**Kick-off: depth-setting bit holder for drywall screws**

Drywall fitters who own an ordinary drill sink some screws through the paper and leave others proud. We want a drill attachment that holds a screwdriver bit and stops driving when the screw head reaches a set depth. It will be a mid-priced accessory: cost matters, but it has to last. Plan for 100,000 a year. Processes and suppliers are open.

**Fits**
- Drill chucks and quick-change holders: hex shank to ISO 1173 E 6.3, 6.35 +0/-0.05 mm across flats. The chuck groove is 4.8 ±0.2 mm across its root and centred 9.5 ±0.5 mm from the end. At least 24 mm of shank stays free.
- Notched 25 mm insert bits to ISO 1173 C 6.3, supplied with a PH2. The user changes them on site, by hand or with pliers.

**Must do**
- Leave every head 0.5 to 1 mm below the surface, over soft and hard studs, without resetting. The screws take 1 to 2 N m.
- Adjust over at least 4 mm, settable to 0.1 mm. The setting is made and held without tools.
- Press on the board with no more than 50 N while it still drives, so that the paper stays whole.
- Reach screws 15 mm from an inside corner.
- Measure no more than 85 mm overall with the bit in, so that the drill stays easy to hold square overhead.

**Must stand**
- 150 N of push from the user, at up to 2,500 rpm.
- Torque peaks of 5 N m when a screw jams.
- Gypsum dust, and use in any position.
- 20,000 screws, with the bit replaced as it wears.

**Design reasoning**

**What should end the drive**

The brief asks for one depth over soft and hard studs, and the screws take anything from 1 to 2 N m. That rules out a torque clutch. Set at 1 N m it stalls in a hard stud, and set at 2 N m it keeps driving in a soft one. A plain cup round the bit stops the tool at the right height, but the bit goes on turning and has to climb out of the recess under load, which wears both. So position must disconnect the bit: a sleeve lands on the board, the drill moves on a little, and that movement opens a clutch.

A dog clutch behind the bit would do it, but it needs a separate bit socket and two rows of hardened teeth. The bit already has a hardened hexagon, so I use that as the driven half. Balls in the spindle press on its flats, and a sliding body round them holds them in or lets them out. The clutch then lies around the bit and takes little length of its own. With 25 mm of free shank and a 25 mm bit, the whole comes to 73.8 mm.

**Six balls on a bought hexagon**

There is one 4 mm ball on each flat. Locked, the balls sit under a land of 14.65 mm bore, which lets them bear 1.25 mm off the middle of the flats. At 5 N m each carries 5,000 / (6 × 1.25), about 665 N. Hertz's formula for a 2 mm radius on a flat gives roughly 7.4 GPa, which will leave small dents. Three balls would double the load and raise the pressure by a quarter. Six balls of 5 mm would leave only about 0.5 mm of steel between their slots, where the 4 mm balls leave 1.0 mm.

The obvious seat for each ball is a round hole, but then the body has to slide over loaded balls. At 2 N m they push outward with about 258 N each, so at a friction of 0.1 the body drags with 6 × 258 × 0.1 = 155 N. That is the user's whole push, and three times what the paper is allowed. I therefore make the holes into slots 5 mm long, where the balls can roll back about 1 mm while the body moves twice as far. Only the last half millimetre before release still slides.

A 30 degree ramp in the body, blended at R0.8, then lets them out into a 16 mm bore. There they stand 0.4 mm clear of the bit's corners. A cone behind the land keeps them at the front of their slots at rest, also overhead. I expect release at 2.4 to 2.5 mm of travel. A snap ring in the body's mouth meets the spindle's flange at 3.3 mm and ends the stroke.

The slots have round floors that open into the bit's seat by only about 2.5 mm, so no ball falls in when the bit is out.

**Holding the bit, and pushing it**

The push must reach a bit that stands still while the spindle spins. A loose 7 mm ball in a drilled pocket behind the bit takes it. A magnet would want the same place, so a 0.5 mm wire ring in the bit's notches holds the bit instead. The seat is 7.35 mm over corners of 7.2 and guides 10.9 mm of the hexagon. The tip can wander 0.15 / 10.9 × 18.5, about 0.25 mm to each side.

**Body, spring and shank**

The body runs on a round journal of 7.55 mm and on the flange of 15.8 mm. It can turn as well as slide, so the sleeve can stand still on the paper once the balls are free. The journal keeps the guide off the shank's corners.

The return spring has 0.7 mm wire, 9 mm outside diameter and three active coils: 79,000 × 0.7⁴ / (8 × 8.3³ × 3) = 1.4 N/mm. From 13 mm free to 8.86 mm fitted it gives about 6 N at rest, and about 9 N at release. At the stop it is 5.56 mm long, and its five turns need at most 4.2 mm. Its inside is as wide as the retaining clip's outside, 7.6 mm, so a cupped collar goes between them.

The shank is thinnest at the chuck groove, 4.7 mm. At 5 N m the shear stress there is 16 × 5,000 / (π × 4.7³) = 245 MPa, or about 270 MPa with a tenth added for the groove's notch. Hardened and tempered to a yield strength of 900 MPa, 42CrMo4 stands about 0.58 × 900 = 520 MPa in shear.

**Setting the depth**

The sleeve screws onto the body on an M20 x 1 thread, so 0.1 mm is a tenth of a turn. Click stops would need a detent and its spring, and would fix the steps. A knurled lock ring jammed against the sleeve holds any position. With the tip 1.3 mm beyond the sleeve, 2.5 mm of release travel and the tip 3 mm deep in the recess, the head ends 1.3 + 2.5 - 3 = 0.8 mm below the surface.

**Making 100,000 a year**

The spindle is cold-headed with its hexagon formed in the die, which saves milling flats and turning a 15.8 mm flange out of bar. It is then turned, slotted, hardened and phosphated. The flats are headed 0.03 mm under size to leave room for the quench and the coating.

The body is turned from 16MnCr5 bar with its bores cut in one chucking. Guide and ball track are case-hardened and the track is ground as one profile; the thread stays soft. Sleeve and lock ring are turned from C360 brass tube, with the knurl rolled while the wall is still thick. The collar is turned from free-cutting steel and its hexagon broached. The spring is coiled and the bit ring bent from wire. Bit, balls, clip and snap ring are bought.

**Putting it together**

1. Drop the greased thrust ball into its pocket and snap in the bit ring.
2. Set the six balls in grease in their slots.
3. Slide the body over the shank until it covers them, and snap the stop ring into its mouth.
4. Add spring and collar, press the collar forward and push in the clip.
5. Screw on the lock ring, then the sleeve, and push in the bit.

**Check against the brief**

- **Shank:** met; headed to 6.32 mm, groove 4.7 mm at 9.5 mm, 25 mm free.
- **Bits:** the interface is met. The sleeve comes off to bare the bit; the pull is to be tested.
- **Head 0.5 to 1 mm deep without resetting:** to be tested while greased, with an estimated spread of 0.1 mm. Missed as the grease goes: release then drifts to between 2.6 and 3.0 mm, which can sink the head to 1.3 mm until the sleeve is reset. Fresh grease must therefore go in at bit changes, through the slots' openings in the empty seat; a small tube of it must come in the pack but isn't among the product's pieces yet, and how many screws one greasing lasts has to be tested.
- **Adjustment:** met; 5 mm at 1 mm a turn, with five turns still engaged at the front end. Whether the jammed ring holds under vibration is to be tested.
- **50 N on the board:** missed by calculation. From 1.9 mm of travel until the ramp takes over, the body still slides over the loaded balls. At a friction of 0.1 that drags with about 77 N at 1 N m and 155 N at 2 N m, the user's whole push; to be tested. The ramp must start nearer the balls and take over before they reach the ends of their slots. Moving it alone won't do: 0.4 mm nearer, it takes over at about 1.6 mm of travel, where the balls still lack about 0.1 mm to clear the bit's corners and would rattle on them. The ramp, the slots' length and the stroke have to be worked out together, and the sleeve's setting with them, as release comes earlier. The model still has the old ramp, slots, stroke and setting.
- **Corner:** met by the attachment itself, whose largest radius is 12.1 mm; a wide drill behind it may still not reach.
- **Length:** met, 73.8 mm.
- **150 N at 2,500 rpm:** to be tested for wear of the thrust ball's contacts.
- **5 N m:** carried as a peak only, with dents; to be tested. Dents in the bit go when it is replaced, but those in the body's track stay; if they hinder its slide, the balls' load must come down.
- **20,000 screws:** to be tested.
- **Any position:** to be tested; the spring should keep the body forward and the cone the balls, also overhead.
- **Dust:** to be tested. There is no seal: the running gaps are 0.075 mm a side at the journal and 0.1 mm at the flange, and the seat is open by 0.5 mm over each flat of the bit.
- **Cost:** not costed; it needs quotes for all pieces at 100,000 a year.

Two more weak spots stay open. The bit has about 14 degrees of backlash each way, and the knock this gives at each start belongs in the 20,000-screw test. At the end of the stroke only 1.4 mm of the rear guide still runs on the journal. That guide must get longer, for which the 85 mm limit leaves 11.2 mm.

design.py (build123d, millimetres) builds the pieces and their assembly, and ends with product, the parts list, where each made piece names the folder of its shop programs. Its other words: bodies: what moves as one, the first standing still; joins: how the copies of a body hold; joints: a tree, each at 0 in the pose drawn; after: joints that move first; holds_by: the pair that keeps a setting, or hand, or load; flexible: thin and springy; stops: copies that meet at the end of a range; followers: pushed along until they touch; springs: their two ends; order: each copy with the way it comes from, and how far; show: about six seconds of the product at work; stands: false if it is held, hung or bolted down; mounted: what a wall, door or bench holds; comes_out: pulls right out; spins: how it spins; pushed: stays until it is moved on; part_of: the larger machine; carries: the load of its use; yearly: how many are made in a year; spec: the ratings, loads, sizes and flows of such a product.

FILE: design.py
"""Depth-setting bit holder: a ball clutch lets go of the bit when the stop sleeve lands on the board."""
from math import cos, pi, radians, sin, tan

from build123d import *


# Heights (_Z) run from the shank's end, with the body at rest.
EDGE = 0.3
DRILL_POINT = 118

# Shank, to ISO 1173 E 6.3
HEX_AF, HEX_D, HEX_FLAT = 6.35, 7.2, 30  # across flats; over the rounded corners; degrees from a corner to a flat
END_D, END_CHAMFER, SHANK_TURN = 5.7, 1.2, 30
WAIST_Z, WAIST_D, WAIST_R, WAIST_LAND = 9.5, 4.7, 2.4, 1
HEX_TOP_Z, CENTRE_D = 35.5, 2  # end of the flats, and the 60 degree centre hole
HEX_PLAY = 0.03  # the flats are headed so much under: room for the quench and the phosphate

# Clip: crescent ring for a 1/4 inch shaft, 0.025 inch thick; its tapered band is drawn even
CLIP_Z, CLIP_D, CLIP_T = 25, 7.6, 0.64
CLIP_GROOVE_D, CLIP_GROOVE_W, CLIP_GAP = 5.6, 0.8, 5.2

# Collar and spring
COLLAR_Z = CLIP_Z + CLIP_T
COLLAR_D, COLLAR_H, COLLAR_CHAMFER = 10.1, 4.2, 0.15
COLLAR_BORE, COLLAR_FLOOR, COLLAR_AF = 9.3, 1, 6.5
SPRING_Z = COLLAR_Z + COLLAR_FLOOR
SPRING_D, SPRING_WIRE, SPRING_TURN = 9, 0.7, 180
SPRING_COILS, SPRING_FREE = 3, 13

# Bit: bought 25 mm insert bit to ISO 1173 C 6.3, with a PH2 point to ISO 8764-1
TIP_Z, BIT_L = 73.8, 25
BIT_Z = TIP_Z - BIT_L
TIP_D, TIP_ANGLE, POINT_ANGLE, NECK_D = 2.3, 18, 26.5, 5.8
WING_LINES, WING_LINE_DEPTH = 0.15, 0.04  # pitch and depth of the fine lines on the wings
FLUTES, FLUTE_CORE, FLUTE_R, FLUTE_SLOPE, FLUTE_TURN = 4, 1.5, 0.75, 5.75, -48
FLUTE_L, BIT_HEX_L = 7, 13.5
NOTCH_AT, NOTCH_D, NOTCH_R = 8, 6.7, 1
BIT_END_D, BIT_CHAMFER = 6, 1

# Spindle above the shank: journal, stem, head with the balls, flange, nose. The body runs on journal and flange.
JOURNAL_D = 7.55  # keeps the body's guide off the hexagon's corners
SHOULDER_Z, ROOT_R, STEM_D = 41, 0.5, 10
HEAD_Z, HEAD_D = 47, 13.2
FLANGE_Z, FLANGE_D, FLANGE_H = 54.4, 15.8, 1.2
NOSE_Z, NOSE_D = 61, 11.5
SEAT_Z, SEAT_D = BIT_Z - 0.6, 7.35  # guides the corners of an ISO 1173 C 6.3 bit
THRUST_D, POCKET_D = 7, 7.1  # loose in a drilled pocket; too large to pass the drive balls or the bit ring
BIT_RING_WIRE, BIT_RING_ID, BIT_RING_ARC = 0.5, 6.85, 330  # half of the wire lies in the groove, so that the groove's edge can't wedge it
RING_GROOVE_D, RING_GROOVE_W = 8.3, 0.6

# Clutch: a ball on each flat of the bit, in a short slot. At rest the body's cone keeps the balls at the slots' front ends.
# As the body goes back they roll to the rear ends, and there the ramp lets them out. They then run forward, clear of the bit's corners.
BALLS, BALL_Z, BALL_D = 6, BIT_Z + 3, 4
SLOT_W, SLOT_L = 4.1, 5
SLOT_FLOOR_R = 5.1  # middle of the round floor, whose lips keep the ball out of an empty seat
LOCK_D, RELEASE_D = 14.65, 16  # locked, the balls bear 1.25 off the middle of the flats
RAMP_Z, RAMP_ANGLE, RAMP_R = BALL_Z + 1.3, 30, 0.8
CLEAR, STROKE = 2.5, 3.3  # travel at which the drive has ended and the bit spins clear, and travel to the stop

# Body, with an M20 x 1 thread
BODY_Z, BODY_D = 35.5, 19.5
THREAD_D, PITCH = 20, 1
THREAD_PLAY = 0.12  # the body's thread is cut so much under (6e): room for the quench and the phosphate
BODY_TOP_Z, RELIEF_Z, RELIEF_W, RELIEF_D = 61.5, 43.7, 2, 18.5
GUIDE_D, CHAMBER_D = 7.7, 13.5
STOP_T, STOP_W, STOP_GAP = 1.2, 1.75, 5  # flat wire snap ring SB16
STOP_GROOVE_D, STOP_GROOVE_W = 16.5, 1.3

# Lock ring and stop sleeve
LOCK_RING_Z, LOCK_RING_D, LOCK_RING_H, LOCK_RING_CHAMFER = 43.6, 24.2, 6.3, 0.7
SLEEVE_GAP, SLEEVE_D, SLEEVE_H, SLEEVE_R = 0.5, 22.2, 18.3, 0.6
BAND_AT, BAND_D, BAND_W = 6, 22.4, 6.5
LIP_D, LIP_T, SLEEVE_RELIEF_D = 15, 1.2, 20.2
KNURL_PITCH, KNURL_ANGLE, KNURL_TOOTH = 1.2, 30, 0.45
RING_KNURL_DEPTH, BAND_KNURL_DEPTH = 0.35, 0.2  # pressed less than a full tooth deep, so the diamonds keep flat tops

SLEEVE_Z = LOCK_RING_Z + LOCK_RING_H + SLEEVE_GAP
SPRING_L = BODY_Z - SPRING_Z
THRUST_Z = BIT_Z - THRUST_D / 2
POCKET_Z = THRUST_Z - THRUST_D / 2 / sin(radians(DRILL_POINT / 2))
DRILL_CONE = 1 / tan(radians(DRILL_POINT / 2)) / 2  # height of a drill's point over its diameter
CENTRE_H = CENTRE_D / 2 / tan(radians(30))
STEM_TOP_Z = HEAD_Z - (HEAD_D - STEM_D) / 2
FLANGE_TOP_Z = FLANGE_Z + FLANGE_H
BIT_RING_Z = BIT_Z + NOTCH_AT
BALL_R = (HEX_AF + BALL_D) / 2
BALL_ANGLES = [SHANK_TURN + HEX_FLAT + k * 360 / BALLS for k in range(BALLS)]
SLOT_Z = BALL_Z - (SLOT_L - SLOT_W) / 2
RAMP_RUN = 1 / tan(radians(RAMP_ANGLE)) / 2  # length of ramp or cone over its step in diameter
RAMP_TOP_Z = RAMP_Z + (RELEASE_D - LOCK_D) * RAMP_RUN
LAND_Z = BALL_Z - BALL_D / 2 * tan(radians(RAMP_ANGLE / 2))  # a locked ball touches both land and cone
CONE_Z = LAND_Z - (LOCK_D - CHAMBER_D) * RAMP_RUN
STOP_Z = FLANGE_TOP_Z + STROKE
STOP_GROOVE_Z = STOP_Z + STOP_T - STOP_GROOVE_W
TIP_H = TIP_D / 2 * tan(radians(TIP_ANGLE))
POINT_H = TIP_H + (NECK_D - TIP_D) / 2 / tan(radians(POINT_ANGLE))
UP = (Align.CENTER, Align.CENTER, Align.MIN)


def radial(angle, length=1, z=0):
    return [length * cos(radians(angle)), length * sin(radians(angle)), z]


def half_section(*corners):
    """A face to revolve, from (diameter, height) corners."""
    return Face(Wire.make_polygon([(d / 2, z) for d, z in corners]))


def flats(height):
    """What lies outside the 1/4 inch hexagon."""
    with BuildPart() as outside:
        with BuildSketch():
            Circle(HEX_D)
            RegularPolygon(HEX_AF / 2, 6, major_radius=False, mode=Mode.SUBTRACT)
        extrude(amount=height)
    return outside.part


def knurl(root_d, width):
    """What the knurling wheels press away: all that lies outside a band of four-sided teeth, which stand in staggered rows."""
    columns = 2 * round(pi * root_d / KNURL_PITCH)
    rows = round(2 * width * tan(radians(KNURL_ANGLE)) / KNURL_PITCH)

    def corner(column, row):
        return radial(column * 360 / columns, root_d / 2 + KNURL_TOOTH * ((column + row) % 2), row * width / rows)

    flanks = [(corner(column, row), corner(column + side, row), corner(column, row + way))
              for column in range(columns) for row in range(rows + 1) if (column + row) % 2
              for side in (-1, 1) for way in (-1, 1) if 0 <= row + way <= rows]
    ends = [[corner(column, row) for column in range(columns)] for row in (0, rows)]
    with BuildPart() as grooves:
        Cylinder(root_d, width, align=UP)
        add(Solid(Shell([Face(Wire.make_polygon(corners)) for corners in flanks + ends])), mode=Mode.SUBTRACT)
    return grooves.part


def make_spindle():
    with BuildPart() as slot:  # straight walls on a round floor
        with BuildSketch(Plane.YZ.offset(SLOT_FLOOR_R)) as outline:
            SlotOverall(SLOT_L, SLOT_W, rotation=90)
        extrude(amount=BALL_D)
        revolve(split(outline.sketch, Plane.XZ, mode=Mode.PRIVATE).face(), Axis((SLOT_FLOOR_R, 0, 0), (0, 0, -1)), 180)
    with BuildPart() as spindle:
        with BuildSketch(Plane.XZ) as section:
            add(half_section(
                (0, CENTRE_H), (CENTRE_D, 0), (END_D, 0), (HEX_D, END_CHAMFER), (HEX_D, HEX_TOP_Z),
                (JOURNAL_D, HEX_TOP_Z + EDGE), (JOURNAL_D, SHOULDER_Z),
                (STEM_D - 2 * EDGE, SHOULDER_Z), (STEM_D, SHOULDER_Z + EDGE), (STEM_D, STEM_TOP_Z), (HEAD_D, HEAD_Z),
                (HEAD_D, FLANGE_Z), (FLANGE_D, FLANGE_Z), (FLANGE_D, FLANGE_TOP_Z - EDGE),
                (FLANGE_D - 2 * EDGE, FLANGE_TOP_Z), (NOSE_D, FLANGE_TOP_Z),
                (NOSE_D, NOSE_Z - EDGE), (NOSE_D - 2 * EDGE, NOSE_Z), (SEAT_D + 2 * EDGE, NOSE_Z), (SEAT_D, NOSE_Z - EDGE),
                (SEAT_D, SEAT_Z), (POCKET_D, SEAT_Z - EDGE), (POCKET_D, POCKET_Z + POCKET_D * DRILL_CONE), (0, POCKET_Z)))
            roots = [(JOURNAL_D / 2, SHOULDER_Z), (HEAD_D / 2, FLANGE_Z), (NOSE_D / 2, FLANGE_TOP_Z)]
            fillet([section.vertices().sort_by_distance(root)[0] for root in roots], ROOT_R)
            with Locations((WAIST_D / 2 + WAIST_R, WAIST_Z)):
                SlotCenterToCenter(WAIST_LAND, 2 * WAIST_R, rotation=90, mode=Mode.SUBTRACT)
            with Locations((CLIP_GROOVE_D / 2, CLIP_Z)):
                Rectangle(HEX_D, CLIP_GROOVE_W, align=Align.MIN, mode=Mode.SUBTRACT)
            with Locations((0, BIT_RING_Z)):
                Rectangle(RING_GROOVE_D, RING_GROOVE_W, mode=Mode.SUBTRACT)
        revolve(axis=Axis.Z)
        add(flats(HEX_TOP_Z), mode=Mode.SUBTRACT)
        with Locations((0, 0, SLOT_Z)), PolarLocations(0, BALLS, HEX_FLAT):
            add(slot.part, mode=Mode.SUBTRACT)
    return spindle.part


def make_body():
    lead = (THREAD_D - RELIEF_D) / 2
    with BuildPart() as body:
        with BuildSketch(Plane.XZ.shift_origin((0, 0, -BODY_Z))) as section:
            add(half_section(
                (GUIDE_D, BODY_Z), (BODY_D - 2 * EDGE, BODY_Z), (BODY_D, BODY_Z + EDGE), (BODY_D, RELIEF_Z),
                (RELIEF_D, RELIEF_Z), (RELIEF_D, RELIEF_Z + RELIEF_W), (THREAD_D, RELIEF_Z + RELIEF_W),
                (THREAD_D, BODY_TOP_Z - lead), (RELIEF_D, BODY_TOP_Z), (RELEASE_D + 2 * EDGE, BODY_TOP_Z), (RELEASE_D, BODY_TOP_Z - EDGE),
                (RELEASE_D, RAMP_TOP_Z), (LOCK_D, RAMP_Z), (LOCK_D, LAND_Z),  # release bore, ramp, locking land
                (CHAMBER_D, CONE_Z), (CHAMBER_D, SHOULDER_Z),  # cone and grease chamber
                (GUIDE_D + 2 * ROOT_R, SHOULDER_Z), (GUIDE_D, SHOULDER_Z - ROOT_R)))
            fillet(section.vertices().sort_by_distance((LOCK_D / 2, RAMP_Z))[0], RAMP_R)
            fillet(section.vertices().sort_by_distance((CHAMBER_D / 2, SHOULDER_Z))[0], ROOT_R)
            with Locations((0, STOP_GROOVE_Z)):
                Rectangle(STOP_GROOVE_D / 2, STOP_GROOVE_W, align=Align.MIN, mode=Mode.SUBTRACT)
        revolve(axis=Axis.Z)
    return body.part


def make_stop_sleeve():
    under_lip = SLEEVE_H - LIP_T
    with BuildPart() as sleeve:
        with BuildSketch(Plane.XZ) as section:
            add(half_section(
                (THREAD_D, 0), (SLEEVE_D, 0), (SLEEVE_D, SLEEVE_H), (LIP_D + 2 * EDGE, SLEEVE_H), (LIP_D, SLEEVE_H - EDGE), (LIP_D, under_lip),
                (SLEEVE_RELIEF_D, under_lip), (SLEEVE_RELIEF_D, under_lip - RELIEF_W), (THREAD_D, under_lip - RELIEF_W)))
            fillet(section.vertices().group_by(Axis.X)[-1], SLEEVE_R)
            with Locations((SLEEVE_D / 2, BAND_AT)):
                Rectangle((BAND_D - SLEEVE_D) / 2, BAND_W, align=Align.MIN)
        revolve(axis=Axis.Z)
        with Locations((0, 0, BAND_AT)):
            add(knurl(BAND_D - 2 * BAND_KNURL_DEPTH, BAND_W), mode=Mode.SUBTRACT)
    return sleeve.part


def make_lock_ring():
    with BuildPart() as ring:
        Cylinder(LOCK_RING_D / 2, LOCK_RING_H, align=UP)
        chamfer(ring.edges().filter_by(GeomType.CIRCLE), LOCK_RING_CHAMFER)
        Hole(THREAD_D / 2)
        add(knurl(LOCK_RING_D - 2 * RING_KNURL_DEPTH, LOCK_RING_H), mode=Mode.SUBTRACT)
    return ring.part


def make_collar():
    with BuildPart() as collar:
        Cylinder(COLLAR_D / 2, COLLAR_H, align=UP)
        chamfer(collar.edges().filter_by(GeomType.CIRCLE), COLLAR_CHAMFER)
        with Locations((0, 0, COLLAR_H)):
            Hole(COLLAR_BORE / 2, COLLAR_H - COLLAR_FLOOR)
        with BuildSketch():
            RegularPolygon(COLLAR_AF / 2, 6, major_radius=False)
        extrude(amount=COLLAR_FLOOR, mode=Mode.SUBTRACT)
    return collar.part


def make_bit():
    root = FLUTE_CORE / 2 + FLUTE_L * tan(radians(FLUTE_SLOPE))
    apex = root - FLUTE_R * (1 / sin(radians(45)) - 1)
    with BuildPart() as flute:  # a 90 degree vee with a round root, which runs out in a cone
        with BuildSketch(Plane.XY.offset(BIT_L - FLUTE_L)) as vee:
            Polygon((apex, 0), (apex + HEX_D / 2, -HEX_D / 2), (apex + HEX_D / 2, HEX_D / 2), align=None)
            fillet(vee.vertices().sort_by(Axis.X)[0], FLUTE_R)
        extrude(amount=FLUTE_L + 1, dir=(-sin(radians(FLUTE_SLOPE)), 0, cos(radians(FLUTE_SLOPE))))
        revolve(split(vee.sketch, Plane.XZ, mode=Mode.PRIVATE).face(), Axis((0, 0, BIT_L - FLUTE_L), (1, 0, 0)), 180)
    flank = tan(radians(POINT_ANGLE))
    lines = [k * WING_LINES for k in range(1, round((POINT_H - TIP_H) / WING_LINES))]
    with BuildPart() as bit:
        with BuildSketch(Plane.XZ):
            add(half_section((0, 0), (BIT_END_D, 0), (HEX_D, BIT_CHAMFER), (HEX_D, BIT_HEX_L), (NECK_D, BIT_HEX_L + BIT_CHAMFER),
                             (NECK_D, BIT_L - POINT_H), (TIP_D, BIT_L - TIP_H), (0, BIT_L)))
            with Locations((NOTCH_D / 2 + NOTCH_R, NOTCH_AT)):
                Circle(NOTCH_R, mode=Mode.SUBTRACT)
            with Locations([(TIP_D / 2 + down * flank, BIT_L - TIP_H - down) for down in lines]):
                RegularPolygon(WING_LINE_DEPTH, 4, rotation=POINT_ANGLE, mode=Mode.SUBTRACT)
        revolve(axis=Axis.Z)
        add(flats(BIT_L), mode=Mode.SUBTRACT)
        with PolarLocations(0, FLUTES, FLUTE_TURN):
            add(flute.part, mode=Mode.SUBTRACT)
    return bit.part


def make_spring():
    with BuildPart() as spring:
        Cylinder(SPRING_D / 2, SPRING_L, align=UP)
        Hole(SPRING_D / 2 - SPRING_WIRE)
    return spring.part


def make_bit_ring():
    with BuildPart() as ring:
        Torus((BIT_RING_ID + BIT_RING_WIRE) / 2, BIT_RING_WIRE / 2, major_angle=BIT_RING_ARC)
    return ring.part


def make_stop_ring():
    with BuildPart() as ring:
        with BuildSketch():
            Circle(STOP_GROOVE_D / 2)
            Circle(STOP_GROOVE_D / 2 - STOP_W, mode=Mode.SUBTRACT)
            Rectangle(STOP_GROOVE_D, STOP_GAP, align=(Align.MIN, Align.CENTER), mode=Mode.SUBTRACT)
        extrude(amount=STOP_T)
    return ring.part


def make_clip():
    with BuildPart() as clip:
        with BuildSketch():
            Circle(CLIP_D / 2)
            Circle(CLIP_GROOVE_D / 2, mode=Mode.SUBTRACT)
            Rectangle(CLIP_GAP, CLIP_D, align=(Align.CENTER, Align.MIN), mode=Mode.SUBTRACT)
        extrude(amount=CLIP_T)
    return clip.part


def make_ball(d):
    with BuildPart() as ball:
        Sphere(d / 2)
    return ball.part


if __name__ == "__main__":
    drive_ball = make_ball(BALL_D)
    assembly = Compound(children=[
        Location((0, 0, 0), (0, 0, SHANK_TURN)) * make_spindle(),  # Spindle-1
        Location((0, 0, THRUST_Z)) * make_ball(THRUST_D),  # Thrust ball-1
        Location((0, 0, BIT_RING_Z)) * make_bit_ring(),  # Bit ring-1
        *[Rot(0, 0, angle) * Pos(BALL_R, 0, BALL_Z) * drive_ball for angle in BALL_ANGLES],  # Drive ball
        Location((0, 0, BODY_Z)) * make_body(),  # Body-1
        Location((0, 0, STOP_Z)) * make_stop_ring(),  # Stop ring-1
        Location((0, 0, SPRING_Z), (0, 0, SPRING_TURN)) * make_spring(),  # Spring-1
        Location((0, 0, COLLAR_Z), (0, 0, SHANK_TURN)) * make_collar(),  # Collar-1
        Location((0, 0, CLIP_Z)) * make_clip(),  # Clip-1
        Location((0, 0, LOCK_RING_Z)) * make_lock_ring(),  # Lock ring-1
        Location((0, 0, SLEEVE_Z)) * make_stop_sleeve(),  # Stop sleeve-1
        Location((0, 0, BIT_Z), (0, 0, SHANK_TURN)) * make_bit(),  # Bit-1
    ])

ON_AXIS = {"at": [0, 0, 0], "axis": [0, 0, 1]}
TURN = 360 / PITCH  # degrees a millimetre
SLEEVE_OFF, LOCK_RING_OFF = BODY_TOP_Z - SLEEVE_Z, BODY_TOP_Z - LOCK_RING_Z
WORKING = 3.8  # the sleeve so far forward sinks a screw's head about 0.8 mm; 5 leaves it proud
product = {
    "name": "Depth-setting bit holder",
    "yearly": 100000,
    "pieces": {
        "Spindle": {"folder": "spindle", "material": "alloy steel 42CrMo4", "finish": "blackened steel"},
        "Body": {"folder": "body", "material": "case-hardening steel 16MnCr5", "finish": "blackened steel",
                 "threads": [{"male": True, "d": THREAD_D, "pitch": PITCH, "from": [0, 0, RELIEF_Z + RELIEF_W - BODY_Z], "to": [0, 0, BODY_TOP_Z - BODY_Z]}]},
        "Stop sleeve": {"folder": "stop_sleeve", "material": "brass C360", "finish": "polished brass",
                        "threads": [{"male": False, "d": THREAD_D, "pitch": PITCH, "from": [0, 0, 0], "to": [0, 0, SLEEVE_H - LIP_T - RELIEF_W]}]},
        "Lock ring": {"folder": "lock_ring", "material": "brass C360", "finish": "polished brass",
                      "threads": [{"male": False, "d": THREAD_D, "pitch": PITCH, "from": [0, 0, 0], "to": [0, 0, LOCK_RING_H]}]},
        "Collar": {"folder": "collar", "material": "free-cutting steel 11SMnPb30", "finish": "blackened steel"},
        "Spring": {"folder": "spring", "material": "spring steel", "finish": "blackened steel"},
        "Bit ring": {"folder": "bit_ring", "material": "spring steel", "finish": "blackened steel", "flexible": True},
        "Bit": {"bought": "insert bit PH2 x 25, ISO 1173 C 6.3, notched, S2 steel 58 to 60 HRC, 10 N m", "material": "tool steel", "finish": "blackened steel", "grams": 5},
        "Drive ball": {"bought": f"BALL {BALL_D}"},
        "Thrust ball": {"bought": f"BALL {THRUST_D}"},
        "Clip": {"bought": "crescent retaining ring for a 1/4 inch shaft, 0.64 thick, groove 5.6 x 0.8", "material": "spring steel", "finish": "blackened steel", "grams": 0.06, "flexible": True},
        "Stop ring": {"bought": "flat wire snap ring SB16, in a bore 16, 1.2 thick, groove 16.5 x 1.3", "material": "spring steel", "finish": "steel, oiled", "grams": 0.7, "flexible": True},
    },
    "bodies": {
        "spindle": ["Spindle-1", "Thrust ball-1", "Bit ring-1", "Collar-1", "Clip-1", "Spring-1"],
        "body": ["Body-1", "Stop ring-1"],
        "sleeve": ["Stop sleeve-1"],
        "lock ring": ["Lock ring-1"],
        "bit": ["Bit-1"],
        **{f"ball {k}": [f"Drive ball-{k}"] for k in range(1, BALLS + 1)},
    },
    "joins": [["Bit ring-1", "Spindle-1", "snap"], ["Clip-1", "Spindle-1", "snap"], ["Stop ring-1", "Body-1", "snap"]],
    "joints": [
        {"name": "release", "type": "turn-slide", "on": "spindle", "moves": "body", "at": [0, 0, HEAD_Z], "axis": [0, 0, -1], "range": [0, STROKE]},
        {"name": "depth", "type": "screw", "on": "body", "moves": "sleeve", **ON_AXIS, "pitch": PITCH, "range": [-SLEEVE_GAP * TURN, SLEEVE_OFF * TURN],
         "comes_out": True, "holds_by": ["Lock ring-1", "Stop sleeve-1"]},
        {"name": "lock", "type": "screw", "on": "body", "moves": "lock ring", **ON_AXIS, "pitch": PITCH, "range": [0, LOCK_RING_OFF * TURN],
         "after": {"depth": SLEEVE_OFF * TURN}, "comes_out": True, "holds_by": ["Lock ring-1", "Stop sleeve-1"]},
        {"name": "slip", "type": "hinge", "on": "spindle", "moves": "bit", **ON_AXIS, "after": {"release.slide": CLEAR}},
        *[{"name": f"ball {k}", "type": "slide", "on": "spindle", "moves": f"ball {k}", "at": radial(angle, BALL_R, BALL_Z),
           "axis": radial(angle), "range": [0, (RELEASE_D - BALL_D) / 2 - BALL_R]} for k, angle in enumerate(BALL_ANGLES, 1)],
    ],
    "followers": [{"joint": f"ball {k}", "between": [f"Drive ball-{k}", "Bit-1", "Body-1"], "pushed": True} for k in range(1, BALLS + 1)],
    "stops": [{"joint": "release.slide", "at": 0, "between": ["Body-1", "Spindle-1"]},
              {"joint": "release.slide", "at": STROKE, "between": ["Stop ring-1", "Spindle-1"]},
              {"joint": "depth", "at": -SLEEVE_GAP * TURN, "between": ["Stop sleeve-1", "Lock ring-1"]}],
    "springs": [{"copy": "Spring-1", "from": ["spindle", [0, 0, SPRING_Z]], "to": ["body", [0, 0, BODY_Z]]}],

    "order": [
        {"put": ["Spindle-1"]},
        {"put": ["Thrust ball-1"], "from": [0, 0, 1], "travel": 21},
        {"put": ["Bit ring-1"], "from": [0, 0, 1], "travel": 6},
        *[{"put": [f"Drive ball-{k}"], "from": radial(angle), "travel": 5} for k, angle in enumerate(BALL_ANGLES, 1)],  # grease holds them
        {"put": ["Body-1"], "from": [0, 0, -1], "travel": 63},
        {"put": ["Stop ring-1"], "from": [0, 0, 1], "travel": 5},
        {"put": ["Spring-1"], "from": [0, 0, -1], "travel": 37},
        {"put": ["Collar-1"], "from": [0, 0, -1], "travel": 31},
        {"put": ["Clip-1"], "from": [0, -1, 0], "travel": 8},  # the collar is pressed forward against the spring meanwhile
        {"put": ["Lock ring-1"], "from": [0, 0, 1], "travel": 23},
        {"put": ["Stop sleeve-1"], "from": [0, 0, 1], "travel": 16},
        {"put": ["Bit-1"], "from": [0, 0, 1], "travel": 22},
    ],
    "show": [
        {"move": {"depth": WORKING * TURN}, "seconds": 1},
        {"move": {"lock": (WORKING + SLEEVE_GAP) * TURN}, "seconds": 1},
        {"move": {"spin": 360}, "seconds": 1, "steady": True},
        {"move": {"spin": 720, "release.slide": CLEAR}, "seconds": 1, "steady": True},
        {"move": {"spin": 1260, "release.turn": 540, "slip": -540}, "seconds": 1.5, "steady": True},
        {"move": {"release.slide": 0}, "seconds": 0.5},
    ],
    "spins": ON_AXIS,  # it is the drill that turns it
    "stands": False,
    "part_of": "drill",  # an attachment, held in the drill's chuck
    "mounted": ["Spindle-1"],
    "carries": [{"on": ["Bit-1"], "newtons": 150}],
    "spec": {"size": [LOCK_RING_D, LOCK_RING_D, TIP_Z],
             "loads": [{"on": "Bit-1", "newtons": 150, "way": [0, 0, -1], "at": [0, 0, TIP_Z]},
                       {"on": "Stop sleeve-1", "newtons": 150, "way": [0, 0, -1]},
                       {"joint": "slip", "newton_metres": 5}]},  # through the engaged clutch
}
